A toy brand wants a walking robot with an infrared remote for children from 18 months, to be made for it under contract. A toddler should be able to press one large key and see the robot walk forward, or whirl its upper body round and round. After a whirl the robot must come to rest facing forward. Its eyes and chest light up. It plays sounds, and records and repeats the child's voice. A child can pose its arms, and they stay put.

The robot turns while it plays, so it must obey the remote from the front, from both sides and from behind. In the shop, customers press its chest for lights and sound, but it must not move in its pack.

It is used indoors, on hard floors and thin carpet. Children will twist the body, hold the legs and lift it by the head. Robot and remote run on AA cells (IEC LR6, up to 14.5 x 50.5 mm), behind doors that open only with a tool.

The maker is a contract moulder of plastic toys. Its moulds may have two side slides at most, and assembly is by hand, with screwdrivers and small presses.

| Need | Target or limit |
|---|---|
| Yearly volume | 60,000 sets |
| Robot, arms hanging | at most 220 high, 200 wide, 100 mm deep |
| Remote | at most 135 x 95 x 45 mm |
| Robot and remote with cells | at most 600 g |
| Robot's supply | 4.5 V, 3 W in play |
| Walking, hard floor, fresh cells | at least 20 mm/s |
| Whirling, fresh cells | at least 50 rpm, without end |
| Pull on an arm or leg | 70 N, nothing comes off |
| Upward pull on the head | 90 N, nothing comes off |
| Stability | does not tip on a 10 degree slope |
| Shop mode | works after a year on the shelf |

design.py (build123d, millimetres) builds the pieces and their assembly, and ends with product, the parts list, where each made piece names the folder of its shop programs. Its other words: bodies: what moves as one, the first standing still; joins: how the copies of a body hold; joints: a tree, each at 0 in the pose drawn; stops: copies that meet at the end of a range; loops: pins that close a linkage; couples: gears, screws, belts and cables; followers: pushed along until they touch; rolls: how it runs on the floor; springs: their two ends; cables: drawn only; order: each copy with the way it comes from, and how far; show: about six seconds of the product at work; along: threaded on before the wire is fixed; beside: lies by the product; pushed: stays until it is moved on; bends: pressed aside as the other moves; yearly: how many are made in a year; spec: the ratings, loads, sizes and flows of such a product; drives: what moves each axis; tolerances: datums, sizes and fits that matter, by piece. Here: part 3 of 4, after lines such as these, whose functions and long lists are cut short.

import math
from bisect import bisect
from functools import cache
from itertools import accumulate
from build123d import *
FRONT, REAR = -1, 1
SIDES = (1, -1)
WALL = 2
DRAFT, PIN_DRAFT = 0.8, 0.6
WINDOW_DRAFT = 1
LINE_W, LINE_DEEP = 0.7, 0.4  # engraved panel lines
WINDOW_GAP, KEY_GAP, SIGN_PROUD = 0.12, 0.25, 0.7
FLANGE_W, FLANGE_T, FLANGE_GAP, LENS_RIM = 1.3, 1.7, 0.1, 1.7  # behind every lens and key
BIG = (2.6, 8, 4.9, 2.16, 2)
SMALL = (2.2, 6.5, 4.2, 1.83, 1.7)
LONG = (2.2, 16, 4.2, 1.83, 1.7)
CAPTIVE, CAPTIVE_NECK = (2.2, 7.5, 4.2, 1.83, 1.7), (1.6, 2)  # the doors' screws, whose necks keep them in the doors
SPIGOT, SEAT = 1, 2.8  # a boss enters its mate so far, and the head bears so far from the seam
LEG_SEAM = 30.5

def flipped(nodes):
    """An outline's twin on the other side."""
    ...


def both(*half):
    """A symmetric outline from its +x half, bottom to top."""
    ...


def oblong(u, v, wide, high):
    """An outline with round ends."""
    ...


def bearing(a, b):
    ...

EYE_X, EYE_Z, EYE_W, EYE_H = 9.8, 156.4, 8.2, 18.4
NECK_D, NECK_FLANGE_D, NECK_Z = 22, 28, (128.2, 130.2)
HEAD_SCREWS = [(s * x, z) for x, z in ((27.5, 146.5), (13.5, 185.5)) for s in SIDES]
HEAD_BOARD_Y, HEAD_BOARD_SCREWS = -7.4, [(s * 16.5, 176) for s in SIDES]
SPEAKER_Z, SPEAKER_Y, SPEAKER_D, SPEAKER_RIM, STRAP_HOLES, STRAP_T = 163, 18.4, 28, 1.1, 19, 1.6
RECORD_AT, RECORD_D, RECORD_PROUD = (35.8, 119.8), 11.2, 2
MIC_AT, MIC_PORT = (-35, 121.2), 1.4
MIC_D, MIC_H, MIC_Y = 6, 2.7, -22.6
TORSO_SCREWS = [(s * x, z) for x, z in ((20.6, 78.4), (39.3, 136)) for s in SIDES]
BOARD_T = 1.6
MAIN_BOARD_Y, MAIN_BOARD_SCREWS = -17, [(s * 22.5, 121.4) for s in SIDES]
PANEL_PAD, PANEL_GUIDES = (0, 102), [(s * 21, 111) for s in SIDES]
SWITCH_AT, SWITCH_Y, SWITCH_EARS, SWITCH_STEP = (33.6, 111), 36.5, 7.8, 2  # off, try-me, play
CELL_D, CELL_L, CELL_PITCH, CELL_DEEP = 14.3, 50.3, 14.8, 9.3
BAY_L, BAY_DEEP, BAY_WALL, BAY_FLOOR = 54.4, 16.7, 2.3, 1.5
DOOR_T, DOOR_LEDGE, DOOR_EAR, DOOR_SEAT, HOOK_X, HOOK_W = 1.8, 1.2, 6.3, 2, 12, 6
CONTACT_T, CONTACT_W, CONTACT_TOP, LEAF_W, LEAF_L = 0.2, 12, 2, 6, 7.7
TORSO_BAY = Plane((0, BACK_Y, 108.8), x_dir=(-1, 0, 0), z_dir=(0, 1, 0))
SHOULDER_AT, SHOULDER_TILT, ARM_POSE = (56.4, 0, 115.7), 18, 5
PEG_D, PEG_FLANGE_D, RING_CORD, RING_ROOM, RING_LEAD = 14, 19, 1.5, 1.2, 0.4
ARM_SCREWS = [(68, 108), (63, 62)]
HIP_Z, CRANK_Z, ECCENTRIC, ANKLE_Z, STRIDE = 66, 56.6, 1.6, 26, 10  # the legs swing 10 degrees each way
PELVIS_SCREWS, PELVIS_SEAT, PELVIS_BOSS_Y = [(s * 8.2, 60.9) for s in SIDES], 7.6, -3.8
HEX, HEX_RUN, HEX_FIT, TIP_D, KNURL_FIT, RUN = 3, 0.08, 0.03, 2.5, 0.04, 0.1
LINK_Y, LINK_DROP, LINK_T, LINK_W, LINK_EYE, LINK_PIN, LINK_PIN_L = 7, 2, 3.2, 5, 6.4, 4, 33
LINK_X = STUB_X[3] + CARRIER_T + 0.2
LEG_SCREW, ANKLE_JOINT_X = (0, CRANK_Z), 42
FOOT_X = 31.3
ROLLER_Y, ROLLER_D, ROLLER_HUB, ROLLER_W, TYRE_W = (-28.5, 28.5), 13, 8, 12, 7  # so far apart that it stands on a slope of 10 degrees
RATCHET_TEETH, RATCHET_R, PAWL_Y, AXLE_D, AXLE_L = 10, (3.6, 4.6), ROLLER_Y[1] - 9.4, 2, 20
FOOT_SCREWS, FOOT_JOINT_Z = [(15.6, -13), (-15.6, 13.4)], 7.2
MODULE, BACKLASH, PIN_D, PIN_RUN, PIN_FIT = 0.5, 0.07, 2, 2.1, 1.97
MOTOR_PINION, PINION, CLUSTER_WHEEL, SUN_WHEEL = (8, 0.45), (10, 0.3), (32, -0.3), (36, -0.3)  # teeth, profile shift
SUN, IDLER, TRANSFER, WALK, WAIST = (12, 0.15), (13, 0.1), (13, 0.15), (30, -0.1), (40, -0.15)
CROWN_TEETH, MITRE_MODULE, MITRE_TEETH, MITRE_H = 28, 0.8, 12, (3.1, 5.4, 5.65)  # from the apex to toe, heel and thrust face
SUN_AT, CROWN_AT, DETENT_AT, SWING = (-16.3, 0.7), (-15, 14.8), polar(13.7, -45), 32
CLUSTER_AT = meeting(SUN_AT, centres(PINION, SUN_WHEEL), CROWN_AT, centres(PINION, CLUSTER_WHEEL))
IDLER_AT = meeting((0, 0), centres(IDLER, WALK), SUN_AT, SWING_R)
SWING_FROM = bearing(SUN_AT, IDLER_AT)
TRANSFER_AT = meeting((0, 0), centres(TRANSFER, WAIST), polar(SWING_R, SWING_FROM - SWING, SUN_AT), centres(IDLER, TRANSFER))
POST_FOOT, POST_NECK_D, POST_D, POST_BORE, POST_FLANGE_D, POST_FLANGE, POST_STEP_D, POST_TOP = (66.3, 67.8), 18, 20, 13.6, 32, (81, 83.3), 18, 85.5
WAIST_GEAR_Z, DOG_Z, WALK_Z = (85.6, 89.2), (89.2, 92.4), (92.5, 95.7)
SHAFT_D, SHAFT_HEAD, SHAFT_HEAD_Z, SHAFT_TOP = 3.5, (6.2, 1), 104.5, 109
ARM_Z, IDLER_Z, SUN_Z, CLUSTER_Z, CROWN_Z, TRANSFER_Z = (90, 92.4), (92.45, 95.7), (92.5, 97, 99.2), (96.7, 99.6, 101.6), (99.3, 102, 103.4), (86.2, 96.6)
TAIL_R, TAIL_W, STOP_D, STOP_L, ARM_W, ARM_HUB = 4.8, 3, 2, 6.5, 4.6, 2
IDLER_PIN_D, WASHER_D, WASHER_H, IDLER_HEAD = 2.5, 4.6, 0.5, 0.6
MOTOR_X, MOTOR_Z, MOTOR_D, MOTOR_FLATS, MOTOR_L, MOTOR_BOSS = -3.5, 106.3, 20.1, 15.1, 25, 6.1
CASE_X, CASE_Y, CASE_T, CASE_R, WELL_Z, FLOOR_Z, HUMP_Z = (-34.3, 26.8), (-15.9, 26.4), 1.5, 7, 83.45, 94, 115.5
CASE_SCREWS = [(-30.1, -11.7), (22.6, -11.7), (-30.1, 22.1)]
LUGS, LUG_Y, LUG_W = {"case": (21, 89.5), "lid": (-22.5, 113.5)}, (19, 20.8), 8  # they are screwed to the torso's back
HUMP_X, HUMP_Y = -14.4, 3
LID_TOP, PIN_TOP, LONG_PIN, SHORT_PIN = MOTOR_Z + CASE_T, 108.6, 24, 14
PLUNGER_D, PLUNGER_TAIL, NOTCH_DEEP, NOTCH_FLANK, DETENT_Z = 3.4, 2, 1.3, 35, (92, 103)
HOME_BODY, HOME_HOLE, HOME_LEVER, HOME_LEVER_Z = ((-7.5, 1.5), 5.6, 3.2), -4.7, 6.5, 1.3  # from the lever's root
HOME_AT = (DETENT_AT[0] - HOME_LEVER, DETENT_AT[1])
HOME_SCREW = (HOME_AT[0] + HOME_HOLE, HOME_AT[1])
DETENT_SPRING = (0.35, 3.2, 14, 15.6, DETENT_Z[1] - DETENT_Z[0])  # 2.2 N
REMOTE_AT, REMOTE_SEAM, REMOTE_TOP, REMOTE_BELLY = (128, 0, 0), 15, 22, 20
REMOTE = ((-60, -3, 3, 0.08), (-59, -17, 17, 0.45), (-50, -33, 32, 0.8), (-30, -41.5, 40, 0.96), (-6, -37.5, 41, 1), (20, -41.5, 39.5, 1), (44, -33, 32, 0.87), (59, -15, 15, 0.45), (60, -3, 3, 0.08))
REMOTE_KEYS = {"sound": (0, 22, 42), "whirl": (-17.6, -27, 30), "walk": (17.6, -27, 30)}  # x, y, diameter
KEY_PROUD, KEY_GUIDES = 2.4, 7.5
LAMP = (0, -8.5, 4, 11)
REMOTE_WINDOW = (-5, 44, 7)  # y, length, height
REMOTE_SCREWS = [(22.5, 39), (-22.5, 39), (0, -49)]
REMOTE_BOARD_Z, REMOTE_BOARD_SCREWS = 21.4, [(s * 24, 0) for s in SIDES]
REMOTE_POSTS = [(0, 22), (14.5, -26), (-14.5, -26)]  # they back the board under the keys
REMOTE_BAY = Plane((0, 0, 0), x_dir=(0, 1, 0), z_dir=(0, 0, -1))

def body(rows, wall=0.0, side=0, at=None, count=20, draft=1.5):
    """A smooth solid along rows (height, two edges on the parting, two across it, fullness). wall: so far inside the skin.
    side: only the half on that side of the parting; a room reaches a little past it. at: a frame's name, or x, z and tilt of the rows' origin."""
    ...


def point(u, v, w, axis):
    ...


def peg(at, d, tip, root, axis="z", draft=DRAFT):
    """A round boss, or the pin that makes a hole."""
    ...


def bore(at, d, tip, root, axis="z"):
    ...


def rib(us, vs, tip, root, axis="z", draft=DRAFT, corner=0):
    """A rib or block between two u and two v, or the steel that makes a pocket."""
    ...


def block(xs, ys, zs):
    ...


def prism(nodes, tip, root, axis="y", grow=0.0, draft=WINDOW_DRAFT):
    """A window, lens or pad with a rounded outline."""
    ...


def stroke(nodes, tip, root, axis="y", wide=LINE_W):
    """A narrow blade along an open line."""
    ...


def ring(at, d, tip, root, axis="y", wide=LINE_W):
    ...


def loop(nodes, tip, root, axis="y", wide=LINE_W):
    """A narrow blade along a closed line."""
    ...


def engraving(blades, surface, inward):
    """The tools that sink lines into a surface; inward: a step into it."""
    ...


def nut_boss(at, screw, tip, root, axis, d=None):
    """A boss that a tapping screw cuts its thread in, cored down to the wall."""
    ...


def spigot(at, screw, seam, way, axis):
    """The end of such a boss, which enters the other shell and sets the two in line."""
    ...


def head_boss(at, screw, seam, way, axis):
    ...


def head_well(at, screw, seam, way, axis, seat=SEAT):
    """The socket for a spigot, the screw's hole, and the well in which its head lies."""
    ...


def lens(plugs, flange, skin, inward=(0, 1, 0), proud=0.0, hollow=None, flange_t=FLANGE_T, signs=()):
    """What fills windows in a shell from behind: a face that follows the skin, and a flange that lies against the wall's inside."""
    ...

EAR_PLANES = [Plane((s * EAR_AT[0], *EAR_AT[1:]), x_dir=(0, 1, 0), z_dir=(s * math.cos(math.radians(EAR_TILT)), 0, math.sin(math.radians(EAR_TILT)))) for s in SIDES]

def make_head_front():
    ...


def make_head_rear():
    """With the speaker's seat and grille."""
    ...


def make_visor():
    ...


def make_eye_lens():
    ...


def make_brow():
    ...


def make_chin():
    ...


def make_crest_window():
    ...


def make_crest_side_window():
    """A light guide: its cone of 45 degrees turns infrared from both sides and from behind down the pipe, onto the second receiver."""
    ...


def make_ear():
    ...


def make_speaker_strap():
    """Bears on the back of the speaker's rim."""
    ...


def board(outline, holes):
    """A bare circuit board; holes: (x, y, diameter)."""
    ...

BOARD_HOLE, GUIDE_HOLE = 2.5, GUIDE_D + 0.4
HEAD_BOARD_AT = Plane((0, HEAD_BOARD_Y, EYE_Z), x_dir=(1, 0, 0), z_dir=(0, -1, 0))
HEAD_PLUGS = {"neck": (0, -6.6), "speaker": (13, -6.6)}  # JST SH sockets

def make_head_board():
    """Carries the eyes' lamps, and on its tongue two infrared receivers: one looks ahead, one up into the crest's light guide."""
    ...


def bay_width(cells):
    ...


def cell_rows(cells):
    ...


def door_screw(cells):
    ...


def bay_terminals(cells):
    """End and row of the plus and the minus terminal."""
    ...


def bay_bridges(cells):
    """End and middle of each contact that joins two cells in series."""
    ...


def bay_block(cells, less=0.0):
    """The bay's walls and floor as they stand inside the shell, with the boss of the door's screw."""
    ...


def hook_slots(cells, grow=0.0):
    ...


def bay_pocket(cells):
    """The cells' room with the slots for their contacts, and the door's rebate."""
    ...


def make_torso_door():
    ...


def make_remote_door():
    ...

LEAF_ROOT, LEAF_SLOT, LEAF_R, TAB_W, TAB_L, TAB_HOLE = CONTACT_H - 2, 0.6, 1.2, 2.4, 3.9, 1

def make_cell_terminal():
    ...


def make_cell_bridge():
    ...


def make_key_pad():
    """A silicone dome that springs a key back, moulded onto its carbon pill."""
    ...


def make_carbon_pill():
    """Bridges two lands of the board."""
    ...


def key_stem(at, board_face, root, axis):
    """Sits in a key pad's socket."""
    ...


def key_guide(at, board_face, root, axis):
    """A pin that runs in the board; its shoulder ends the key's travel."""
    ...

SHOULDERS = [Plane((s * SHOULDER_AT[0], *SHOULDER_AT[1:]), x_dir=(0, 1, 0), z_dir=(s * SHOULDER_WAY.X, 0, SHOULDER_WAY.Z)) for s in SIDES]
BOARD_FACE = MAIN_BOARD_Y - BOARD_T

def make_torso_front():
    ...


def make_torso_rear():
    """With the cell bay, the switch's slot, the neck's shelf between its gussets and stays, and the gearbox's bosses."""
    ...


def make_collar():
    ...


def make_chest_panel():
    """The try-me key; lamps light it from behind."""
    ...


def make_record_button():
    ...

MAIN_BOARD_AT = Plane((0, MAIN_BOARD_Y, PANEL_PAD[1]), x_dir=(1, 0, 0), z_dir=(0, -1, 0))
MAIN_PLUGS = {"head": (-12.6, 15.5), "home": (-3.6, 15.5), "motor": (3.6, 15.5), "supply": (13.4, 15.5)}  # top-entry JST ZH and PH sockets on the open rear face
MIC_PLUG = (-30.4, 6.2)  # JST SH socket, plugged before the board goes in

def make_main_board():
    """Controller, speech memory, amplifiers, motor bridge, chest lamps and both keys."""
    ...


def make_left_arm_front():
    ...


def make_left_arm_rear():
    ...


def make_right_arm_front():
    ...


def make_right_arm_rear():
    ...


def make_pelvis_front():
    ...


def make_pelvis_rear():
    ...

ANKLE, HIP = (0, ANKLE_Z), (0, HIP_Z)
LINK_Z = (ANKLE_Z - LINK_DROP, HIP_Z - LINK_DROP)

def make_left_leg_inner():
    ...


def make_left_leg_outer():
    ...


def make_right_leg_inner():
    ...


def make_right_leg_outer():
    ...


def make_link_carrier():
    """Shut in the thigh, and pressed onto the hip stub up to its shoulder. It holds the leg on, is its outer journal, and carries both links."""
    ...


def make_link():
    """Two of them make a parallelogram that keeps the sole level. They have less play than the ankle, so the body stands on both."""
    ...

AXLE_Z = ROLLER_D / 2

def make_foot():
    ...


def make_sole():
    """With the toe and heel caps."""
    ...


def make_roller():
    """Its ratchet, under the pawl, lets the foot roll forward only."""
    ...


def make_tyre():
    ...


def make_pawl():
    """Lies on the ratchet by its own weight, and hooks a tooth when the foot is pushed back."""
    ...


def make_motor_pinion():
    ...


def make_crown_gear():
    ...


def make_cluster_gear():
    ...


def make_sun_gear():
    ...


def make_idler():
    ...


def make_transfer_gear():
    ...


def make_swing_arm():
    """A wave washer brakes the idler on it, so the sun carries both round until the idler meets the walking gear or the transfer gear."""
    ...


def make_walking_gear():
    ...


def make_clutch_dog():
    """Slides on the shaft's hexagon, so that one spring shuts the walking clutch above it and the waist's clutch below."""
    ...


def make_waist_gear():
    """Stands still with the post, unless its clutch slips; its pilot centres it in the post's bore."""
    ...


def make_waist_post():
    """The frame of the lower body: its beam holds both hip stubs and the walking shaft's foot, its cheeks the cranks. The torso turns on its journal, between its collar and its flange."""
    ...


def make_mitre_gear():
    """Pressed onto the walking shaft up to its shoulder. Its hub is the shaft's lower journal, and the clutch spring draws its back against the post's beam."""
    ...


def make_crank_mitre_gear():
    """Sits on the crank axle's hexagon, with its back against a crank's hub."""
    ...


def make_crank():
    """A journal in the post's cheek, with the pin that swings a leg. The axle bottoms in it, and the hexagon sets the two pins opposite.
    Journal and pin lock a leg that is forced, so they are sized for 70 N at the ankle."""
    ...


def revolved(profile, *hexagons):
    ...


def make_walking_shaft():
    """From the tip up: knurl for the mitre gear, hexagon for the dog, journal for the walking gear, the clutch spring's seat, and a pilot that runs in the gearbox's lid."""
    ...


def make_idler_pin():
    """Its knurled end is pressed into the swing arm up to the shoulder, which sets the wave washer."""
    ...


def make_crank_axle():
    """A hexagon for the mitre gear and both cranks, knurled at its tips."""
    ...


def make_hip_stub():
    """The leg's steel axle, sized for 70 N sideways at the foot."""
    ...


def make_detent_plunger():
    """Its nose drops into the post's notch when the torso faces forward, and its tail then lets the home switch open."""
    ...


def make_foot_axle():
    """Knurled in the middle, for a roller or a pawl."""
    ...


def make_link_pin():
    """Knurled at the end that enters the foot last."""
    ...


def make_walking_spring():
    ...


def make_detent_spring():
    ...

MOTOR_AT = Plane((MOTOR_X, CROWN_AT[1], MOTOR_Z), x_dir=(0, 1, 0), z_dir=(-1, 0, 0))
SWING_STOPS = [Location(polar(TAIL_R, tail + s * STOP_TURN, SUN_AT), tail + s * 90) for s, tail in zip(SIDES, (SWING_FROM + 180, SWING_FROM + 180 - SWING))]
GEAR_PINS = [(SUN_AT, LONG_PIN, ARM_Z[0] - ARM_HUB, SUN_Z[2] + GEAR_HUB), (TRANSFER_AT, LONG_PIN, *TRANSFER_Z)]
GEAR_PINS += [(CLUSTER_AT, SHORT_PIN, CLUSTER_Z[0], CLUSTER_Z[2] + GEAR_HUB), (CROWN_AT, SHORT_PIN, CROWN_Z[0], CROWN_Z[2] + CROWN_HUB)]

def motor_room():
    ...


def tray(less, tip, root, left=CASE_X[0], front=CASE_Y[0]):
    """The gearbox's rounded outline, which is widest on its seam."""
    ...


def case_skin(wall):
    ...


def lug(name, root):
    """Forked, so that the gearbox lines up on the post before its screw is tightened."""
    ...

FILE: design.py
def make_gearbox_case():
    y, stop = CROWN_AT[1], rib((-STOP_D / 2, STOP_L), (-STOP_D / 2, STOP_D / 2), ARM_Z[1], WELL_Z, draft=PIN_DRAFT, corner=0.6)
    with BuildPart() as cradles:
        add([rib((MOTOR_X + x, MOTOR_X + x + 1.2), (front, CASE_Y[1]), MOTOR_Z - 1, FLOOR_Z) for x, front in ((4, y - 1), (18, y - MOTOR_D / 2 - 1.5))])
        add(motor_room(), mode=Mode.SUBTRACT)
    with BuildPart() as room:
        add(case_skin(CASE_T))
        add([peg(at, 4.2, low - 0.1, WELL_Z) for at, _, low, _ in GEAR_PINS] + [place * stop for place in SWING_STOPS], mode=Mode.SUBTRACT)
        add([nut_boss(at, SMALL, MOTOR_Z + 2, FLOOR_Z, "z") for at in CASE_SCREWS] + [peg(DETENT_AT, PLUNGER_D + 2.2, DETENT_Z[0] + 1.5, WELL_Z), *cradles.solids()], mode=Mode.SUBTRACT)
    with BuildPart() as case:
        add(case_skin(0))
        add([peg(at, 4.2, FLOOR_Z - 0.6, FLOOR_Z + 0.5) for at, length, _, _ in GEAR_PINS if length == SHORT_PIN] + [lug("case", FLOOR_Z + 0.5)])
        add(room.part, mode=Mode.SUBTRACT)
        add([bore(at, PIN_FIT, PIN_TOP - length, MOTOR_Z) for at, length, _, _ in GEAR_PINS], mode=Mode.SUBTRACT)
        add([bore((0, 0), POST_STEP_D + 0.2, WELL_Z - 1, POST_TOP), peg(DETENT_AT, PLUNGER_D + RUN, WELL_Z - 1, MOTOR_Z, draft=PIN_DRAFT)], mode=Mode.SUBTRACT)
        add([spigot(at, SMALL, MOTOR_Z, 1, "z") for at in CASE_SCREWS])
    return case.part


def hump(wall):
    """The lid's room for the motor."""
    return tray(wall, HUMP_Z - wall, MOTOR_Z - bool(wall), HUMP_X, HUMP_Y)


MOTOR_TAGS = [(MOTOR_X + MOTOR_L + 1.5, CROWN_AT[1] + s * MOTOR_D * 0.33) for s in SIDES]


def make_gearbox_lid():
    y, top, back, (home_x, home_y), side = CROWN_AT[1], LID_TOP, MOTOR_X + MOTOR_L, HOME_AT, HOME_BODY[1] / 2 + 0.1
    with BuildPart() as cradles:
        add([rib((MOTOR_X + x, MOTOR_X + x + 1.2), (HUMP_Y, CASE_Y[1]), MOTOR_Z + 0.3, HUMP_Z) for x in (4, 18)])
        add(motor_room(), mode=Mode.SUBTRACT)
        add([rib((MOTOR_X - 1.4, MOTOR_X - 0.2), (y - 6, y + 6), MOTOR_Z + 0.3, HUMP_Z), rib((back + 0.2, back + 1.4), (y - 4.3, y + 4.3), MOTOR_Z + 0.3, HUMP_Z)])
        add(bore((y, MOTOR_Z), MOTOR_BOSS + 0.1, MOTOR_X - 3, back + 3, "x"), mode=Mode.SUBTRACT)
    with BuildPart() as lid:
        with BuildSketch(Plane.XY.offset(MOTOR_Z)):
            with Locations((sum(CASE_X) / 2, sum(CASE_Y) / 2)):
                RectangleRounded(CASE_X[1] - CASE_X[0] + 0.2, CASE_Y[1] - CASE_Y[0] + 0.2, CASE_R + 0.1)
        extrude(amount=CASE_T)
        add([hump(0), *(peg(at, 4.2, PIN_TOP + CASE_T, top - 0.5) for at, *_ in GEAR_PINS), *(peg(at, 5.8, MOTOR_Z + SEAT, top - 0.5) for at in CASE_SCREWS)])
        add([lug("lid", top - 0.5), peg((0, 0), SHAFT_D + 2.8, SHAFT_TOP + 0.3, top - 0.5)])
        add([rib((home_x - 2, home_x + 1), (home_y + s * side, home_y + s * (side + 1.1)), top + 1, top - 0.5) for s in SIDES])  # they clock the home switch
        add(hump(CASE_T) - cradles.part, mode=Mode.SUBTRACT)
        add([peg(at, 3.85, high + 0.1, MOTOR_Z + 0.5) for at, _, _, high in GEAR_PINS])
        add([peg(DETENT_AT, DETENT_SPRING[1] + 1, DETENT_Z[1], MOTOR_Z + 0.5), peg(HOME_SCREW, 2 * BIG[0], top + HOME_BODY[2] - BIG[1] - 0.5, MOTOR_Z + 0.5)])
        add([peg(at, PIN_RUN, PIN_TOP + 0.2, FLOOR_Z, draft=PIN_DRAFT) for at, *_ in GEAR_PINS], mode=Mode.SUBTRACT)  # the pins locate it
        add([peg(at, PIN_D, high + 0.6, high, draft=35) for at, _, _, high in GEAR_PINS], mode=Mode.SUBTRACT)  # lead-ins
        add([bore((0, 0), SHAFT_D + RUN, MOTOR_Z - 1, SHAFT_TOP + 1), peg(DETENT_AT, PLUNGER_TAIL + 0.2, top, FLOOR_Z, draft=PIN_DRAFT), peg(HOME_SCREW, BIG[4] + 0.02, top, FLOOR_Z, draft=PIN_DRAFT)], mode=Mode.SUBTRACT)
        add([head_well(at, SMALL, MOTOR_Z, 1, "z") for at in CASE_SCREWS], mode=Mode.SUBTRACT)
        add([bore(at, 2.6, HUMP_Z - CASE_T - 0.1, HUMP_Z + 1) for at in MOTOR_TAGS], mode=Mode.SUBTRACT)  # for the motor's leads
    return lid.part


# ---------------------------------------------------------------- remote

TOP, BOTTOM = 1, -1
KEY_Z, WINDOW_X = (43, 18), (43, 30)  # how far the windows reach
REMOTE_FACE = REMOTE_BOARD_Z + BOARD_T
WINDOW_SLOT = oblong(REMOTE_WINDOW[0], REMOTE_SEAM + REMOTE_WINDOW[2] / 2 + 0.5, *REMOTE_WINDOW[1:])
REMOTE_FLANK = ((29.5, -32), (32, -36), (35, -37))
REMOTE_LINES = (((-33, 36), (-27, 30), (-25.5, 18), (-22, 3), (-8, -2), (8, -2), (22, 3), (25.5, 18), (27, 30), (33, 36)), ((-5, -21.4), (0, -21.7), (5, -21.4)), REMOTE_FLANK, flipped(REMOTE_FLANK))
REMOTE_SLOT, REMOTE_DOTS = (0, 49.5, 24, 6), ((-29, 20), (29, 20))
# The keys' raised signs, about each key's centre: pads, then lines
KEY_SIGNS = {
    "sound": ([both((4, -4), (11, -4), (11.5, -1), (6, 3), (5, 8.5), (3, 8.5))], [((-5, -6.5), (0, -9), (5, -6.5)), ((-7.5, -10), (0, -13.5), (7.5, -10))]),
    "walk": ([((-8, -5), (-8, -5.5), (-2, -5), (-1.5, -9), (-0.5, -9), (9.5, -0.5), (9.5, 0.5), (-0.5, 9), (-1.5, 9), (-2, 5), (-8, 5.5), (-8, 5))], []),
    "whirl": ([((-9.5, 1), (-8, 0.5), (2, 0.5), (3.5, 1), (-2.3, 9.5), (-3.7, 9.5))], [((-3, 0.2), (-3, -8), (7, -8), (7, 1))]),
}


def dome(wall, side=TOP):
    rows = tuple((y, -x1, -x0, -REMOTE_BELLY * share, REMOTE_TOP * share, 2.6 if side == TOP else 3.2) for y, x0, x1, share in REMOTE)
    return body(rows, wall, side, "remote", 22)


def belly(wall):
    return dome(wall, BOTTOM) - block((-60, 60), (-70, 70), (-20, wall))


def window_notch(grow=0.0):
    y, length, high = REMOTE_WINDOW
    return prism(WINDOW_SLOT, *WINDOW_X, "x", grow) + rib((WINDOW_X[1], WINDOW_X[0]), (y - length / 2 - 0.3 - grow, y + length / 2 + 0.3 + grow), REMOTE_SEAM + high / 2 + 0.5, REMOTE_SEAM - 1)


def key_cone(name, grow):
    x, y, d = REMOTE_KEYS[name]
    return peg((x, y), d + 2 * grow, *KEY_Z, draft=WINDOW_DRAFT)


def remote_windows(grow=0.0):
    return [key_cone(name, grow) for name in REMOTE_KEYS] + [prism(oblong(*LAMP), *KEY_Z, "z", grow), window_notch(grow)]


def make_remote_top():
    with BuildPart() as room:
        add(dome(WALL))
        add([nut_boss(at, BIG, REMOTE_SEAM - 1, 40, "z") for at in REMOTE_SCREWS] + [nut_boss(at, SMALL, REMOTE_FACE, 40, "z") for at in REMOTE_BOARD_SCREWS], mode=Mode.SUBTRACT)
    with BuildPart() as shell:
        add(dome(0))
        blades = [*(stroke(line, *KEY_Z, "z") for line in REMOTE_LINES), loop(oblong(*REMOTE_SLOT), *KEY_Z, "z"), *(ring(at, 4.4, *KEY_Z, "z") for at in REMOTE_DOTS)]
        add(engraving(blades, dome(0), (0, 0, -LINE_DEEP)), mode=Mode.SUBTRACT)
        add(room.part, mode=Mode.SUBTRACT)
        add(remote_windows(), mode=Mode.SUBTRACT)
        add([spigot(at, BIG, REMOTE_SEAM, BOTTOM, "z") for at in REMOTE_SCREWS])
    return shell.part


def make_remote_bottom():
    """With the cell bay."""
    with BuildPart() as shell:
        add(belly(0))
        add(belly(WALL) - [head_boss(at, BIG, REMOTE_SEAM, BOTTOM, "z") for at in REMOTE_SCREWS], mode=Mode.SUBTRACT)
        add(REMOTE_BAY * bay_block(2) & block((-60, 60), (-70, 70), (1, 30)))
        add([peg(at, 3, REMOTE_BOARD_Z - 0.15, BAY_DEEP + 0.5) for at in REMOTE_POSTS])
        add([head_well(at, BIG, REMOTE_SEAM, BOTTOM, "z") for at in REMOTE_SCREWS] + [REMOTE_BAY * cut for cut in [bay_pocket(2), *hook_slots(2)]], mode=Mode.SUBTRACT)
    return shell.part


def key_guides(name):
    x, y, _ = REMOTE_KEYS[name]
    return [(x, y + s * KEY_GUIDES) for s in SIDES]


def remote_key(name):
    (x, y, _), (pads, lines), outward = REMOTE_KEYS[name], KEY_SIGNS[name], Pos(0, 0, KEY_PROUD)
    signs = [Pos(x, y) * stamp for stamp in [prism(pad, KEY_Z[0], 26, "z", draft=0) for pad in pads] + [stroke(line, KEY_Z[0], 26, "z", 2) for line in lines]]
    with BuildPart() as key:
        add(lens([key_cone(name, -KEY_GAP)], key_cone(name, FLANGE_W - 0.4), dome, (0, 0, -1), KEY_PROUD, key_cone(name, -LENS_RIM - 0.2), signs=signs))
        add(Compound([key_stem((x, y), REMOTE_FACE, 42, "z"), *(key_guide(at, REMOTE_FACE, 42, "z") for at in key_guides(name))]) & (outward * dome(1.2)))
    return key.part


def make_sound_key():
    return remote_key("sound")


def make_walk_key():
    return remote_key("walk")


def make_whirl_key():
    return remote_key("whirl")


def make_lamp_lens():
    return lens([prism(oblong(*LAMP), *KEY_Z, "z", -WINDOW_GAP)], prism(oblong(*LAMP), *KEY_Z, "z", 0.9), dome, (0, 0, -1), 0.5, flange_t=1.2)


def make_remote_window():
    y, length, high = REMOTE_WINDOW
    flange = block(WINDOW_X, (y - length / 2 - 1.5, y + length / 2 + 1.5), (REMOTE_SEAM + 0.1, REMOTE_SEAM + high - 0.8)) + block(WINDOW_X, (y - 11, y + 11), (REMOTE_SEAM + 2, REMOTE_SEAM + high + 2))
    return lens([prism(WINDOW_SLOT, *WINDOW_X, "x", -WINDOW_GAP)], flange, dome, (-1, 0, 0), flange_t=1.3)


REMOTE_BOARD = both((21, -38), (24, -35), (24, -12), (28, -8), (28, 5), (18, 15), (18, 31), (15, 34))
REMOTE_PLUG = (10.5, 30.6)  # JST SH socket
REMOTE_BOARD_HOLES = [(*at, BOARD_HOLE) for at in REMOTE_BOARD_SCREWS] + [(*at, GUIDE_HOLE) for name in REMOTE_KEYS for at in key_guides(name)]


def make_remote_board():
    """Encoder, three keys, indicator and infrared emitter."""
    return board(REMOTE_BOARD, REMOTE_BOARD_HOLES)


# ---------------------------------------------------------------- bought parts


def tapping_screw(screw):
    d, length, head, high, _ = screw
    with BuildPart() as part:
        add(revolved([(0, -length), (0.1 * d, -length), (d / 2, 0.8 * d - length), (d / 2, 0), (head / 2, 0), (head / 2, 0.58 * high), (head / 3, high), (0, high)]))
        with Locations((0, 0, high)):
            Box(d, 0.2 * d, high, mode=Mode.SUBTRACT)
            Box(0.2 * d, d, high, mode=Mode.SUBTRACT)
    return part.part


def make_door_screw():
    d, length = CAPTIVE_NECK
    with BuildPart() as screw:
        add(tapping_screw(CAPTIVE))
        add(ring((0, 0), d + 1, 0, -length, "z", 1), mode=Mode.SUBTRACT)
    return screw.part


def dowel(d, length):
    return revolved([(0, 0), (0.4 * d, 0), (d / 2, 0.1 * d), (d / 2, length - 0.1 * d), (0.4 * d, length), (0, length)])


def make_cell():
    """IEC LR6."""
    r = CELL_D / 2
    return revolved([(0, 0), (r - 0.4, 0), (r, 0.5), (r, CELL_L - 1.7), (r - 0.4, CELL_L - 1.2), (2.55, CELL_L - 1.2), (2.55, CELL_L), (0, CELL_L)])

def make_motor():
    top, cap, tabs, boss = (Align.CENTER, Align.CENTER, Align.MAX), 5, 3, 1.6
    with BuildPart() as motor:
        for less, z, length in ((0, 0, MOTOR_L - cap), (1, cap - MOTOR_L, cap)):  # the drawn can, and its plastic end cap
            with BuildSketch(Plane.XY.offset(z)):
                Circle((MOTOR_D - less) / 2)
                Rectangle(MOTOR_D + 1, MOTOR_FLATS - less, mode=Mode.INTERSECT)
            extrude(amount=-length)
        fillet(motor.faces().sort_by(Axis.Z)[-1].edges(), 0.9)
        Cylinder(MOTOR_BOSS / 2, boss, align=(Align.CENTER, Align.CENTER, Align.MIN))
        Cylinder(PIN_D / 2 + 0.02, 2 * boss + 2, mode=Mode.SUBTRACT)
        with Locations((0, 0, -MOTOR_L)):
            Cylinder(MOTOR_BOSS / 2, tabs / 2, align=top)
        with Locations(*[(s * MOTOR_D * 0.33, 0, -MOTOR_L) for s in SIDES]):
            Box(0.4, MOTOR_D * 0.1, tabs, align=top)  # terminals
    return motor.part


def make_motor_shaft():
    return revolved([(0, -2.5), (PIN_D / 2, -2.5), (PIN_D / 2, 8.8), (PIN_D / 2 - 0.2, 9), (0, 9)])


def make_speaker():
    r = SPEAKER_D / 2
    with BuildPart() as speaker:
        add(revolved([(0, -5), (6.75, -5), (6.75, -3.1), (11, -3.1), (r - 2.2, -SPEAKER_RIM), (r, -SPEAKER_RIM), (r, 0), (r - 2, 0), (r - 2, -0.5), (5, -1.9), (0, -0.9)]))
        with Locations((0, -9, -3.4)):
            Box(5, 3, 0.8)  # terminals
    return speaker.part


def make_microphone():
    with BuildPart() as mic:
        Cylinder(MIC_D / 2, MIC_H, align=(Align.CENTER, Align.CENTER, Align.MAX))
        with GridLocations(2.2, 1, 2, 1):
            Cylinder(0.65, MIC_H + 0.2, align=(Align.CENTER, Align.CENTER, Align.MAX))  # solder pads
    return mic.part


SWITCH_PLATE, SWITCH_LEVER = 0.5, 3


def make_switch():
    with BuildPart() as switch:
        with BuildSketch():
            RectangleRounded(2 * SWITCH_EARS + 4.4, 5.4, 1)
            with GridLocations(2 * SWITCH_EARS, 1, 2, 1):
                Circle(SMALL[0] / 2 + 0.1, mode=Mode.SUBTRACT)
        extrude(amount=-SWITCH_PLATE)
        Box(10.6, 5.4, 5, align=(Align.CENTER, Align.CENTER, Align.MAX))
        with Locations((0, 0, -6)):
            with GridLocations(2.5, 1, 4, 1):
                Box(0.5, 1.4, 2.4)  # solder tags
        Box(SWITCH_LEVER + 2 * SWITCH_STEP + 0.1, SWITCH_LEVER + 0.1, 3, mode=Mode.SUBTRACT)
    return switch.part


def make_switch_lever():
    with BuildPart() as lever:
        with Locations((0, 0, -1.45)):
            Box(SWITCH_LEVER, SWITCH_LEVER, 11.4, align=(Align.CENTER, Align.CENTER, Align.MIN))
    return lever.part


def make_friction_ring():
    with BuildPart() as ring_:
        Torus((PEG_D + RING_CORD) / 2, RING_CORD / 2)
    return ring_.part


HOME_TAGS = [(HOME_BODY[0][0] + x, HOME_BODY[1] / 2 + 1.6, HOME_LEVER_Z + 0.15) for x in (1, 4)]


def make_home_switch():
    xs, wide, high = HOME_BODY
    with BuildPart() as switch:
        add(block(xs, (-wide / 2, wide / 2), (0, high)))
        add([block((x - 0.7, x + 0.7), (0, y + 0.5), (z - 0.15, z + 0.15)) for x, y, z in HOME_TAGS])  # solder tags
        add([bore((HOME_HOLE, 0), BIG[0] + 0.2, -1, high + 1), block((-0.4, 2), (-1.3, 1.3), (HOME_LEVER_Z - 0.05, HOME_LEVER_Z + 0.7))], mode=Mode.SUBTRACT)
    return switch.part


def make_home_leaf():
    with BuildPart() as leaf:
        add(block((-0.3, HOME_LEVER + 1.5), (-1.25, 1.25), (HOME_LEVER_Z, HOME_LEVER_Z + 0.3)))
    return leaf.part


def make_wave_washer():
    """Drawn flat, at its fitted height"""
    hole, r = IDLER_PIN_D / 2 + 0.1, WASHER_D / 2
    return revolved([(hole, 0), (r, 0), (r, WASHER_H), (hole, WASHER_H)])


# ---------------------------------------------------------------- places


def facing(at, w, axis, way):
    """Where a screw, pin or pad stands, with its top toward way on the axis."""
    return Plane(point(*at, w, axis), x_dir=(0, 1, 0) if axis == "x" else (1, 0, 0), z_dir=point(0, 0, way, axis)).location


def meshed(phase, at, gear, other_at, other):
    """How far the other gear is turned, so that its teeth stand in this one's gaps."""
    way = bearing(at, other_at)
    return way + 180 + 180 / other[0] - (phase - way) * gear[0] / other[0]


TRANSFER_TURN = meshed(0, (0, 0), WAIST, TRANSFER_AT, TRANSFER)
IDLER_TURN = meshed(0, (0, 0), WALK, IDLER_AT, IDLER)
SUN_TURN = meshed(IDLER_TURN, IDLER_AT, IDLER, SUN_AT, SUN)
CLUSTER_TURN = meshed(SUN_TURN, SUN_AT, SUN_WHEEL, CLUSTER_AT, PINION)
CROWN_TURN = meshed(CLUSTER_TURN, CLUSTER_AT, CLUSTER_WHEEL, CROWN_AT, PINION)
CROWN_RATIO = CROWN_TEETH / MOTOR_PINION[0]
PINION_AT = MOTOR_AT.location * Pos(0, 0, 2.4) * Rot(0, 0, 90 + 180 / MOTOR_PINION[0] - CROWN_RATIO * CROWN_TURN)
ARM_POSES = [plane.location * Rot(0, 0, s * ARM_POSE) * plane.location.inverse() for s, plane in zip(SIDES, SHOULDERS)]
ROLLERS = [(s * FOOT_X, y) for s in SIDES for y in ROLLER_Y]
TYRE_X = (ROLLER_W - TYRE_W) / 2 - 0.6
ON_FLOOR = Pos(REMOTE_AT)
BAYS = ((TORSO_BAY.location, 3), (ON_FLOOR * REMOTE_BAY.location, 2))
SWITCH_PLACE = Plane((SWITCH_AT[0], SWITCH_Y, SWITCH_AT[1]), x_dir=(0, 0, 1), z_dir=(0, 1, 0)).location
SPEAKER_PLACE = Plane((0, SPEAKER_Y, SPEAKER_Z), x_dir=(-1, 0, 0), z_dir=(0, 1, 0)).location
MIC_PLACE = facing(MIC_AT, MIC_Y, "y", FRONT)
PAD_PLACES = [facing(at, BOARD_FACE, "y", FRONT) for at in (PANEL_PAD, RECORD_AT)] + [ON_FLOOR * Pos(x, y, REMOTE_FACE) for x, y, _ in REMOTE_KEYS.values()]
HIP_PLACES = [Rot(0, 0, turn) * facing(HIP, 0, "x", 1) for turn in (0, 180)]
LINKS = [(s, way * LINK_Y) for s in SIDES for way in (FRONT, REAR)]


def contact_places(which):
    return [bay * Plane((s * BAY_L / 2, v, -BAY_DEEP), x_dir=(0, -s, 0), z_dir=(-s, 0, 0)).location for bay, cells in BAYS for s, v in which(cells)]


def cell_places():
    return [bay * facing((v, -CELL_DEEP), (-1) ** k * CELL_L / 2, "x", -((-1) ** k)) for bay, cells in BAYS for k, v in enumerate(reversed(cell_rows(cells)))]


if __name__ == "__main__":
    big, small, long = (tapping_screw(screw) for screw in (BIG, SMALL, LONG))
    door_keeper, pill = make_door_screw(), make_carbon_pill()
    ear, pad, friction_ring, cell, terminal, bridge = make_ear(), make_key_pad(), make_friction_ring(), make_cell(), make_cell_terminal(), make_cell_bridge()
    crank, stub, carrier, link = make_crank(), make_hip_stub(), make_link_carrier(), make_link()
    foot, sole, roller, tyre, pawl = make_foot(), make_sole(), make_roller(), make_tyre(), make_pawl()
    long_pin, short_pin, axle, link_pin = dowel(PIN_D, LONG_PIN), dowel(PIN_D, SHORT_PIN), make_foot_axle(), make_link_pin()
    assembly = Compound(children=[
        Location() * make_head_front(),  # Head front-1
        Location() * make_head_rear(),  # Head rear-1
        Location() * make_visor(),  # Visor-1
        Location() * make_eye_lens(),  # Eye lens-1
        Location() * make_brow(),  # Brow-1
        Location() * make_chin(),  # Chin-1
        Location() * make_crest_window(),  # Crest window-1
        Location() * make_crest_side_window(),  # Crest side window-1
        *[plane.location * ear for plane in EAR_PLANES],  # Ear
        HEAD_BOARD_AT.location * make_head_board(),  # Head board-1
        *[facing(at, HEAD_BOARD_Y, "y", REAR) * small for at in HEAD_BOARD_SCREWS],  # Head board screw
        SPEAKER_PLACE * make_speaker(),  # Speaker-1
        facing((0, SPEAKER_Z), SPEAKER_Y - SPEAKER_RIM, "y", FRONT) * make_speaker_strap(),  # Speaker strap-1
        *[facing((s * STRAP_HOLES, SPEAKER_Z), SPEAKER_Y - SPEAKER_RIM - STRAP_T, "y", FRONT) * small for s in SIDES],  # Strap screw
        *[facing(at, SEAT, "y", REAR) * big for at in HEAD_SCREWS],  # Head screw
        Location() * make_torso_front(),  # Torso front-1
        Location() * make_torso_rear(),  # Torso rear-1
        Location() * make_collar(),  # Collar-1
        Location() * make_chest_panel(),  # Chest panel-1
        Location() * make_record_button(),  # Record button-1
        MAIN_BOARD_AT.location * make_main_board(),  # Main board-1
        *[facing(at, MAIN_BOARD_Y, "y", REAR) * small for at in MAIN_BOARD_SCREWS],  # Main board screw
        *[place * pad for place in PAD_PLACES],  # Key pad
        *[place * pill for place in PAD_PLACES],  # Carbon pill
        MIC_PLACE * make_microphone(),  # Microphone-1
        SWITCH_PLACE * make_switch(),  # Switch-1
        SWITCH_PLACE * make_switch_lever(),  # Switch lever-1
        *[SWITCH_PLACE * facing((s * SWITCH_EARS, 0), -SWITCH_PLATE, "z", -1) * small for s in SIDES],  # Switch screw
        *[facing(at, SEAT, "y", REAR) * big for at in TORSO_SCREWS],  # Torso screw
        *[place * terminal for place in contact_places(bay_terminals)],  # Cell terminal
        *[place * bridge for place in contact_places(bay_bridges)],  # Cell bridge
        *[place * cell for place in cell_places()],  # Cell
        TORSO_BAY.location * make_torso_door(),  # Torso door-1
        *[bay * Pos(*door_screw(cells), -DOOR_SEAT) * door_keeper for bay, cells in BAYS],  # Door screw
        ARM_POSES[0] * make_left_arm_front(),  # Left arm front-1
        ARM_POSES[0] * make_left_arm_rear(),  # Left arm rear-1
        ARM_POSES[1] * make_right_arm_front(),  # Right arm front-1
        ARM_POSES[1] * make_right_arm_rear(),  # Right arm rear-1
        *[pose * facing((s * x, z), SEAT, "y", REAR) * big for s, pose in zip(SIDES, ARM_POSES) for x, z in ARM_SCREWS],  # Arm screw
        *[plane.location * Pos(0, 0, -WALL - RING_ROOM / 2) * friction_ring for plane in SHOULDERS],  # Friction ring
        Location() * make_gearbox_case(),  # Gearbox case-1
        Location() * make_gearbox_lid(),  # Gearbox lid-1
        *[Pos(*at, MOTOR_Z + SEAT) * small for at in CASE_SCREWS],  # Gearbox screw
        *[facing(at, LUG_Y[0], "y", FRONT) * small for at in LUGS.values()],  # Lug screw
        Pos(*HOME_AT, LID_TOP) * make_home_switch(),  # Home switch-1
        Pos(*HOME_AT, LID_TOP) * make_home_leaf(),  # Home leaf-1
        Pos(*HOME_SCREW, LID_TOP + HOME_BODY[2]) * big,  # Home switch screw-1
        *[Pos(*at, PIN_TOP - LONG_PIN) * long_pin for at in (SUN_AT, TRANSFER_AT)],  # Long gear pin
        *[Pos(*at, PIN_TOP - SHORT_PIN) * short_pin for at in (CLUSTER_AT, CROWN_AT)],  # Short gear pin
        MOTOR_AT.location * make_motor(),  # Motor-1
        MOTOR_AT.location * make_motor_shaft(),  # Motor shaft-1
        PINION_AT * make_motor_pinion(),  # Motor pinion-1
        Location((*CROWN_AT, CROWN_Z[0]), CROWN_TURN) * make_crown_gear(),  # Crown gear-1
        Location((*CLUSTER_AT, CLUSTER_Z[0]), CLUSTER_TURN) * make_cluster_gear(),  # Cluster gear-1
        Location((*SUN_AT, SUN_Z[0]), SUN_TURN) * make_sun_gear(),  # Sun gear-1
        Pos(*IDLER_AT, IDLER_Z[1]) * make_wave_washer(),  # Wave washer-1
        Pos(*IDLER_AT) * make_idler_pin(),  # Idler pin-1
        Location((*SUN_AT, ARM_Z[0]), SWING_FROM) * make_swing_arm(),  # Swing arm-1
        Location((*IDLER_AT, IDLER_Z[0]), IDLER_TURN) * make_idler(),  # Idler-1
        Location((*TRANSFER_AT, TRANSFER_Z[0]), TRANSFER_TURN) * make_transfer_gear(),  # Transfer gear-1
        Pos(*DETENT_AT) * make_detent_plunger(),  # Detent plunger-1
        Pos(*DETENT_AT, DETENT_Z[0]) * make_detent_spring(),  # Detent spring-1
        Location() * make_walking_shaft(),  # Walking shaft-1
        Pos(0, 0, WALK_Z[1]) * make_walking_spring(),  # Walking clutch spring-1
        Pos(0, 0, WALK_Z[0]) * make_walking_gear(),  # Walking gear-1
        Pos(0, 0, DOG_Z[0]) * make_clutch_dog(),  # Clutch dog-1
        Location() * make_waist_post(),  # Waist post-1
        Pos(0, 0, WAIST_GEAR_Z[0]) * make_waist_gear(),  # Waist gear-1
        Pos(0, 0, CRANK_Z) * Rot(0, 0, 180 / MITRE_TEETH) * make_mitre_gear(),  # Mitre gear-1
        facing((0, CRANK_Z), 0, "x", -1) * make_crank_mitre_gear(),  # Crank mitre gear-1
        facing((0, CRANK_Z), 0, "x", 1) * make_crank_axle(),  # Crank axle-1
        *[facing((0, CRANK_Z), 0, "x", s) * crank for s in SIDES],  # Crank
        Location() * make_pelvis_front(),  # Pelvis front-1
        Location() * make_pelvis_rear(),  # Pelvis rear-1
        *[facing(at, PELVIS_SEAT, "y", REAR) * long for at in PELVIS_SCREWS],  # Pelvis screw
        *[place * stub for place in HIP_PLACES],  # Hip stub
        *[place * carrier for place in HIP_PLACES],  # Link carrier
        Location() * make_left_leg_inner(),  # Left leg inner-1
        Location() * make_left_leg_outer(),  # Left leg outer-1
        Location() * make_right_leg_inner(),  # Right leg inner-1
        Location() * make_right_leg_outer(),  # Right leg outer-1
        *[facing(at, s * (x - SEAT), "x", -s) * small for s in SIDES for at, x in ((LEG_SCREW, LEG_SEAM), (ANKLE, ANKLE_JOINT_X))],  # Leg screw
        *[facing((y, sum(LINK_Z) / 2), s * LINK_X, "x", s) * link for s, y in LINKS],  # Link
        *[facing((y, LINK_Z[0]), s * FOOT_X, "x", 1) * link_pin for s, y in LINKS],  # Link pin
        *[Pos(s * FOOT_X, 0) * foot for s in SIDES],  # Foot
        *[Pos(s * FOOT_X, 0) * sole for s in SIDES],  # Sole
        *[facing((s * FOOT_X + x, y), FOOT_JOINT_Z - SEAT, "z", -1) * small for s in SIDES for x, y in FOOT_SCREWS],  # Foot screw
        *[facing((y, AXLE_Z), x, "x", 1) * roller for x, y in ROLLERS],  # Roller
        *[facing((y, AXLE_Z), x + TYRE_X, "x", 1) * tyre for x, y in ROLLERS],  # Tyre
        *[facing((y, AXLE_Z), x, "x", 1) * axle for x, y in ROLLERS],  # Roller axle
        *[facing((PAWL_Y, AXLE_Z), s * FOOT_X, "x", 1) * pawl for s in SIDES],  # Pawl
        *[facing((PAWL_Y, AXLE_Z), s * FOOT_X, "x", 1) * axle for s in SIDES],  # Pawl axle
        ON_FLOOR * make_remote_top(),  # Remote top-1
        ON_FLOOR * make_remote_bottom(),  # Remote bottom-1
        ON_FLOOR * make_sound_key(),  # Sound key-1
        ON_FLOOR * make_whirl_key(),  # Whirl key-1
        ON_FLOOR * make_walk_key(),  # Walk key-1
        ON_FLOOR * make_lamp_lens(),  # Lamp lens-1
        ON_FLOOR * make_remote_window(),  # Remote window-1
        ON_FLOOR * Pos(0, 0, REMOTE_BOARD_Z) * make_remote_board(),  # Remote board-1
        *[ON_FLOOR * facing(at, REMOTE_BOARD_Z, "z", BOTTOM) * small for at in REMOTE_BOARD_SCREWS],  # Remote board screw
        *[ON_FLOOR * facing(at, REMOTE_SEAM - SEAT, "z", BOTTOM) * big for at in REMOTE_SCREWS],  # Remote screw
        ON_FLOOR * REMOTE_BAY.location * make_remote_door(),  # Remote door-1
    ])


WHITE, LIME, RED, NATURAL = "#f0f0f2 plastic", "#c8dc1e plastic", "#e01e3c plastic", "#ece8dc plastic"
SMOKE, BLUE, RUBY, LIME_LENS = "#17101a plastic", "#14a5c8 translucent plastic", "#6e0c16 plastic", "#a6c41c translucent plastic"
X, Y, Z = [1, 0, 0], [0, 1, 0], [0, 0, 1]
HANDS = {"left": 1, "right": -1}
MOTOR, SLIDE_SWITCH = "small brushed DC motor 130, 4.5 V, 9500 rpm, suppressed, knurled shaft", "slide switch SP3T with mounting ears, 1 A 6 V"
LEAF_SWITCH = "leaf switch SPST, normally open, one fixing hole, 0.2 N, 0.1 A 12 V"
ENDS = {"front": FRONT, "rear": REAR}


def made(material, finish, *names, **more):
    return {name: {"folder": name.lower().replace(" ", "_"), "material": material, "finish": finish, **more} for name in names}


def bought(article, *names, **more):
    return {name: {"bought": article, **more} for name in names}


def each(name, *numbers):
    return [f"{name}-{k}" for k in numbers]


def one(*names):
    return [f"{name}-1" for name in names]


def hinge(name, on, at, axis, **more):
    return {"name": name, "type": "hinge", "on": on, "moves": name, "at": list(at), "axis": list(axis), **more}


def slide(name, on, at, axis, reach, **more):
    return {**hinge(name, on, at, axis, range=list(reach), **more), "type": "slide"}


def couple(follows, drive, ratio, *between):
    return {"follows": follows, "drive": drive, "ratio": ratio, "between": list(between)}


def put(copies, way=None, travel=30, **more):
    return {"put": copies if isinstance(copies, list) else [copies], **({"from": list(way), "travel": travel} if way else {}), **more}


def group(name, *steps):
    return {"group": name, "steps": list(steps)}


def back(way):
    return [-v for v in way]


def sideways(s):
    return [s, 0, 0]


def shut_bay(k, door_copy, terminals, bridges, cells):
    """The steps that fit a bay's contacts, and those that load it and hook its door in."""
    bay, count = BAYS[k]
    plane = Plane(bay)
    edge, out = plane.from_local_coords((0, -bay_width(count) - DOOR_LEDGE, 0)), list(plane.z_dir)
    hooked = {"put": [door_copy], "turn": {"at": list(edge), "axis": list(plane.x_dir), "angle": 25}, "path": [list(plane.y_dir * 1.8), list(plane.z_dir * 20)]}
    return [put(each("Cell terminal", *terminals) + each("Cell bridge", *bridges), out, 25)], [put(each("Cell", *cells), out, 25), hooked, put(f"Door screw-{k + 1}", out, 15)]


TORSO_CONTACTS, TORSO_CELLS = shut_bay(0, "Torso door-1", (1, 2), (1, 2), (1, 2, 3))
REMOTE_CONTACTS, REMOTE_CELLS = shut_bay(1, "Remote door-1", (3, 4), (3,), (4, 5))


def limb_steps(hand, k):
    """An arm, and a leg with its foot."""
    s, name, pair = HANDS[hand], hand.capitalize(), (2 * k - 1, 2 * k)
    seam = list(Plane(ARM_POSES[k - 1]).y_dir)
    rollers = [group(f"roller {n}", put(f"Roller-{n}"), put(f"Tyre-{n}", X, 12), put(f"Roller axle-{n}", X, 22)) for n in pair]
    return [
        group(f"{hand} arm", put(f"{name} arm front-1"), put(f"{name} arm rear-1", seam), put(each("Arm screw", *pair), seam), put(f"Friction ring-{k}", in_place="opened")),
        *rollers,
        group(f"pawl {k}", put(f"Pawl-{k}"), put(f"Pawl axle-{k}", X, 22)),
        group(f"{hand} foot", put(f"Sole-{k}"), *(put(f"@roller {n}", Z) for n in pair), put(f"@pawl {k}", Z), put(f"Foot-{k}", Z), put(each("Foot screw", *pair), back(Z)), put(each("Link", *pair), Z), put(each("Link pin", *pair), X, 40)),
        group(f"{hand} leg", put(f"{name} leg inner-1"), put(f"Link carrier-{k}", sideways(s)), put(f"@{hand} foot", sideways(s), 60), put(f"{name} leg outer-1", sideways(s)), put(each("Leg screw", *pair), sideways(-s), 45)),
    ]


# The robot's leads all lie above the waist, so that it turns without end
# They are drawn without their plugs, and without the 40 of slack that lets the shells be laid open
POWER_LEAD, SIGNAL_LEAD = 1, 0.7
PH_PITCH, ZH_PITCH, PLUG_H, SH_PITCH, SH_HEIGHT = 2, 1.5, 4.5, 1, 1.4
TAG_OUT = BAY_DEEP + TAB_L - 1.2


def lead(colour, d, *stations, on="waist"):
    return {"d": d, "finish": f"{colour} plastic", "through": [[on, [round(v, 2) for v in at], list(way)] for at, way in stations]}


def into_main_board(plug, offset):
    """Straight into a socket on the board's rear face."""
    x, z = MAIN_PLUGS[plug][0] + offset, PANEL_PAD[1] + MAIN_PLUGS[plug][1]
    return [((x, MAIN_BOARD_Y + PLUG_H + out, z), back(Y)) for out in (4, 0)]


def head_plug(plug, offset, drop=0):
    x, y = HEAD_PLUGS[plug]
    return x + offset, HEAD_BOARD_Y - BOARD_T - SH_HEIGHT, EYE_Z + y - drop


def cell_tag(k, pole):
    bay, cells = BAYS[k]
    end, row = bay_terminals(cells)[pole]
    return Plane(bay).from_local_coords((end * (BAY_L / 2 - CONTACT_T / 2), row, -TAG_OUT))


def switch_tag(k):
    return SWITCH_AT[0], SWITCH_Y - 7, SWITCH_AT[1] + 2.5 * (k - 1.5)


def neck_lead(k, colour):
    x = (k - 2.5) * SH_PITCH
    down = [(head_plug("neck", x), back(Z)), (head_plug("neck", x, 4), back(Z)), ((x, -3, NECK_Z[1] + 2), back(Z)), ((x - 1, -3, NECK_Z[0] - 1), back(Z)), ((1.3 * x - 9, -2, NECK_Z[0] - 8), (-0.6, -0.3, -0.75))]
    return lead(colour, SIGNAL_LEAD, *down, *into_main_board("head", (k - 2.5) * ZH_PITCH))


def motor_lead(k, colour):
    x, y = MOTOR_TAGS[k]
    rise = [((x, y, MOTOR_Z + 0.8), Z), ((x, y, HUMP_Z), Z), ((x - 5, y - 2, HUMP_Z + 4.5), (-0.9, -0.4, 0)), ((7 - k * 2, 0, HUMP_Z + 3.5), (-0.4, -0.9, -0.1))]
    return lead(colour, POWER_LEAD, *rise, *into_main_board("motor", (0.5 - k) * PH_PITCH))


def switched_lead(k, colour):
    over = ((31, 8, 117 - k * 1.5), (-0.3, -0.95, 0.1)), ((20 - k, -2 + k * 1.5, 117.5), (-0.9, -0.4, 0))
    return lead(colour, POWER_LEAD, (switch_tag(3 - k), back(Y)), *over, *into_main_board("supply", (1 - k) * PH_PITCH))


def home_lead(k, colour):
    x, y, z = Vector(*HOME_AT, LID_TOP) + HOME_TAGS[k]
    return lead(colour, SIGNAL_LEAD, ((x, y, z), Z), ((x - k, y + 1, z + 4.5), Z), *into_main_board("home", (k - 0.5) * ZH_PITCH))


def microphone_lead(s, colour):
    (x, z), (u, v), y = MIC_AT, MIC_PLUG, BOARD_FACE - SH_HEIGHT
    level = PANEL_PAD[1] + v + s * SH_PITCH / 2
    return lead(colour, SIGNAL_LEAD, ((x + s * 1.1, MIC_Y + MIC_H + 0.2, z), Y), ((x + s * 1.1 - 1, y + 4, z - 5), back(Z)), ((u - 7 + s * 0.7, y + 1.5, level + 4), back(Z)), ((u - 3.5, y, level), X), ((u, y, level), X))


def speaker_lead(s, colour):
    bend = (HEAD_PLUGS["speaker"][0] - 1 + s * 0.5, -5, EYE_Z - 14.5), (-0.3, 0.95, 0)
    return lead(colour, SIGNAL_LEAD, (head_plug("speaker", s * 0.5), back(Z)), (head_plug("speaker", s * 0.5, 3.5), back(Z)), bend, ((s * 1.5, SPEAKER_Y - 4.1, SPEAKER_Z - 9), (0, 0.4, 0.9)))


def remote_lead(pole, colour):
    x, y, tag, z = REMOTE_AT[0] + REMOTE_PLUG[0] + (0.5 - pole) * SH_PITCH, REMOTE_PLUG[1], cell_tag(1, pole), REMOTE_FACE + SH_HEIGHT
    return lead(colour, SIGNAL_LEAD, (tag, Y), ((x - 1, y + 6, tag.Z - 0.6), (0.3, 0.95, 0)), ((x, y + 9, (tag.Z + z) / 2), Z), ((x, y + 6, z + 0.5), back(Y)), ((x, y, z), back(Y)), on="pelvis")


WALKED, WHIRLED = 3 * 360 * WALK[0] / SUN[0], 360 * WAIST[0] / SUN[0]  # the sun's turns for three strides, and for one whirl

product = {
    "name": "Walking and whirling toy robot with infrared remote",
    "yearly": 60000,
    "pieces": {
        **made("ABS", WHITE, "Head front", "Head rear", "Collar", "Foot", "Remote top", "Remote bottom", "Remote door", "Speaker strap", "Gearbox case", "Gearbox lid"),
        **made("ABS", WHITE, *(f"{hand} {limb}" for hand in ("Left", "Right") for limb in ("arm front", "arm rear", "leg inner", "leg outer"))),
        **made("ABS", LIME, "Torso front", "Torso rear", "Torso door", "Pelvis front", "Pelvis rear", "Ear", "Brow", "Chin", "Sound key"),
        **made("ABS", RED, "Sole", "Record button", "Walk key", "Whirl key"),
        **made("PC", SMOKE, "Visor"),
        **made("PC", LIME_LENS, "Eye lens"),
        **made("PC", BLUE, "Chest panel"),
        **made("PC", RUBY, "Crest window", "Crest side window", "Lamp lens", "Remote window"),
        **made("acetal (POM)", NATURAL, "Motor pinion", "Crown gear", "Cluster gear", "Sun gear", "Swing arm", "Idler", "Transfer gear", "Walking gear", "Clutch dog", "Waist gear"),
        **made("acetal (POM)", NATURAL, "Mitre gear", "Crank mitre gear", "Crank", "Link carrier", "Link", "Roller", "Pawl"),
        **made("PA6", LIME, "Waist post"),
        **made("TPE", "dark grey rubber", "Tyre"),
        **made("silicone", "light grey rubber", "Key pad"),
        **made("cold-heading steel C10C", "steel", "Walking shaft", "Link pin", "Idler pin", "Detent plunger"),
        **made("bolt steel 23MnB4", "steel", "Hip stub", "Crank axle"),
        **made("cold-heading steel C10C", "steel", "Roller axle", "Pawl axle", folder="foot_axle"),
        **made("spring steel", "steel", "Walking clutch spring", "Detent spring"),
        **made("spring steel", "nickel", "Cell terminal", "Cell bridge", flexible=True),
        **made("FR4", "green plastic", "Main board", "Head board", "Remote board"),
        **bought("TAPPING 2.6x8", "Head screw", "Torso screw", "Arm screw", "Remote screw", "Home switch screw"),
        **bought("TAPPING 2.2x6.5", "Head board screw", "Strap screw", "Main board screw", "Switch screw", "Gearbox screw", "Lug screw", "Leg screw", "Foot screw", "Remote board screw"),
        **bought("captive tapping screw 2.2 x 7.5, pan head", "Door screw", material="steel", finish="zinc steel", threads=[{"male": True, "d": CAPTIVE[0], "pitch": -0.8, "from": [0, 0, -CAPTIVE_NECK[1]], "to": [0, 0, -CAPTIVE[1]]}]),
        **bought("TAPPING 2.2x16", "Pelvis screw"),
        **bought("ISO2338 2x24", "Long gear pin"),
        **bought("ISO2338 2x14", "Short gear pin"),
        **bought("conductive carbon rubber pill 3.5 x 0.5, under 100 ohm", "Carbon pill", material="silicone", finish="black rubber", grams=0.006),
        **bought("light wave spring washer 2.7 x 4.6, 0.05 thick, one wave, 0.85 high free, 0.7 N at 0.5 high", "Wave washer", material="spring steel", finish="steel", grams=0.01),
        **bought("ORING 14x1.5", "Friction ring"),  # 50 Shore A, greased, squeezed a fifth
        **bought("CELL AA", "Cell", grams=23),  # alkaline
        **bought(MOTOR, "Motor", material="steel", finish="zinc steel", grams=16.6),
        **bought(MOTOR, "Motor shaft", material="steel", finish="steel", grams=0.27),
        **bought("speaker 28 mm, 8 ohm 0.5 W, with solder pads", "Speaker", material="steel", finish="zinc steel", grams=5.5),
        **bought("electret microphone capsule 6 x 2.7, 2 to 10 V, with solder pads", "Microphone", material="aluminium", finish="aluminium", grams=0.2),
        **bought(SLIDE_SWITCH, "Switch", material="steel", finish="nickel", grams=0.9),
        **bought(SLIDE_SWITCH, "Switch lever", material="acetal (POM)", finish="black plastic", grams=0.15),
        **bought(LEAF_SWITCH, "Home switch", material="ABS", finish="black plastic", grams=0.25),
        **bought(LEAF_SWITCH, "Home leaf", material="phosphor bronze", finish="nickel", grams=0.05),
    },
    "bodies": {
        "pelvis": one("Pelvis front", "Pelvis rear", "Waist post", "Waist gear") + [copy for name in ("Pelvis screw", "Hip stub", "Link carrier") for copy in each(name, 1, 2)],
        "waist": [
            *one("Torso front", "Torso rear", "Collar", "Main board", "Microphone", "Switch", "Torso door", "Door screw", "Gearbox case", "Gearbox lid", "Motor", "Detent spring", "Home switch", "Home switch screw"),
            *one("Head front", "Head rear", "Visor", "Eye lens", "Brow", "Chin", "Crest window", "Crest side window", "Head board", "Speaker", "Speaker strap"),
            *(copy for name in ("Ear", "Head board screw", "Strap screw", "Main board screw", "Switch screw", "Lug screw", "Key pad", "Carbon pill", "Cell terminal", "Cell bridge", "Long gear pin", "Short gear pin") for copy in each(name, 1, 2)),
            *each("Head screw", 1, 2, 3, 4), *each("Torso screw", 1, 2, 3, 4), *each("Gearbox screw", 1, 2, 3), *each("Cell", 1, 2, 3),
        ],
        "rotor": one("Motor shaft", "Motor pinion"),
        "crown": one("Crown gear"),
        "cluster": one("Cluster gear"),
        "sun": one("Sun gear"),
        "selector": one("Swing arm", "Idler pin", "Wave washer"),
        "idler": one("Idler"),
        "transfer": one("Transfer gear"),
        "detent": one("Detent plunger"),
        "walking shaft": one("Walking shaft", "Walking gear", "Walking clutch spring", "Clutch dog", "Mitre gear"),
        "crank": one("Crank axle", "Crank mitre gear") + each("Crank", 1, 2),
        **{name: one(name.capitalize()) for name in ("chest panel", "record button", "switch lever", "home leaf", "sound key", "whirl key", "walk key")},
        **{
            f"{hand} {name}": copies
            for k, hand in enumerate(HANDS, 1)
            for name, copies in {
                "shoulder": one(f"{hand.capitalize()} arm front", f"{hand.capitalize()} arm rear") + each("Arm screw", 2 * k - 1, 2 * k) + each("Friction ring", k),
                "hip": one(f"{hand.capitalize()} leg inner", f"{hand.capitalize()} leg outer") + each("Leg screw", 2 * k - 1, 2 * k),
                "front link": each("Link", 2 * k - 1),
                "rear link": each("Link", 2 * k),
                "ankle": [f"Foot-{k}", f"Sole-{k}", *each("Link pin", 2 * k - 1, 2 * k), *each("Foot screw", 2 * k - 1, 2 * k)],
                "toe roller": [f"{name}-{2 * k - 1}" for name in ("Roller", "Tyre", "Roller axle")],
                "heel roller": [f"{name}-{2 * k}" for name in ("Roller", "Tyre", "Roller axle")],
                "pawl": [f"Pawl-{k}", f"Pawl axle-{k}"],
            }.items()
        },
    },
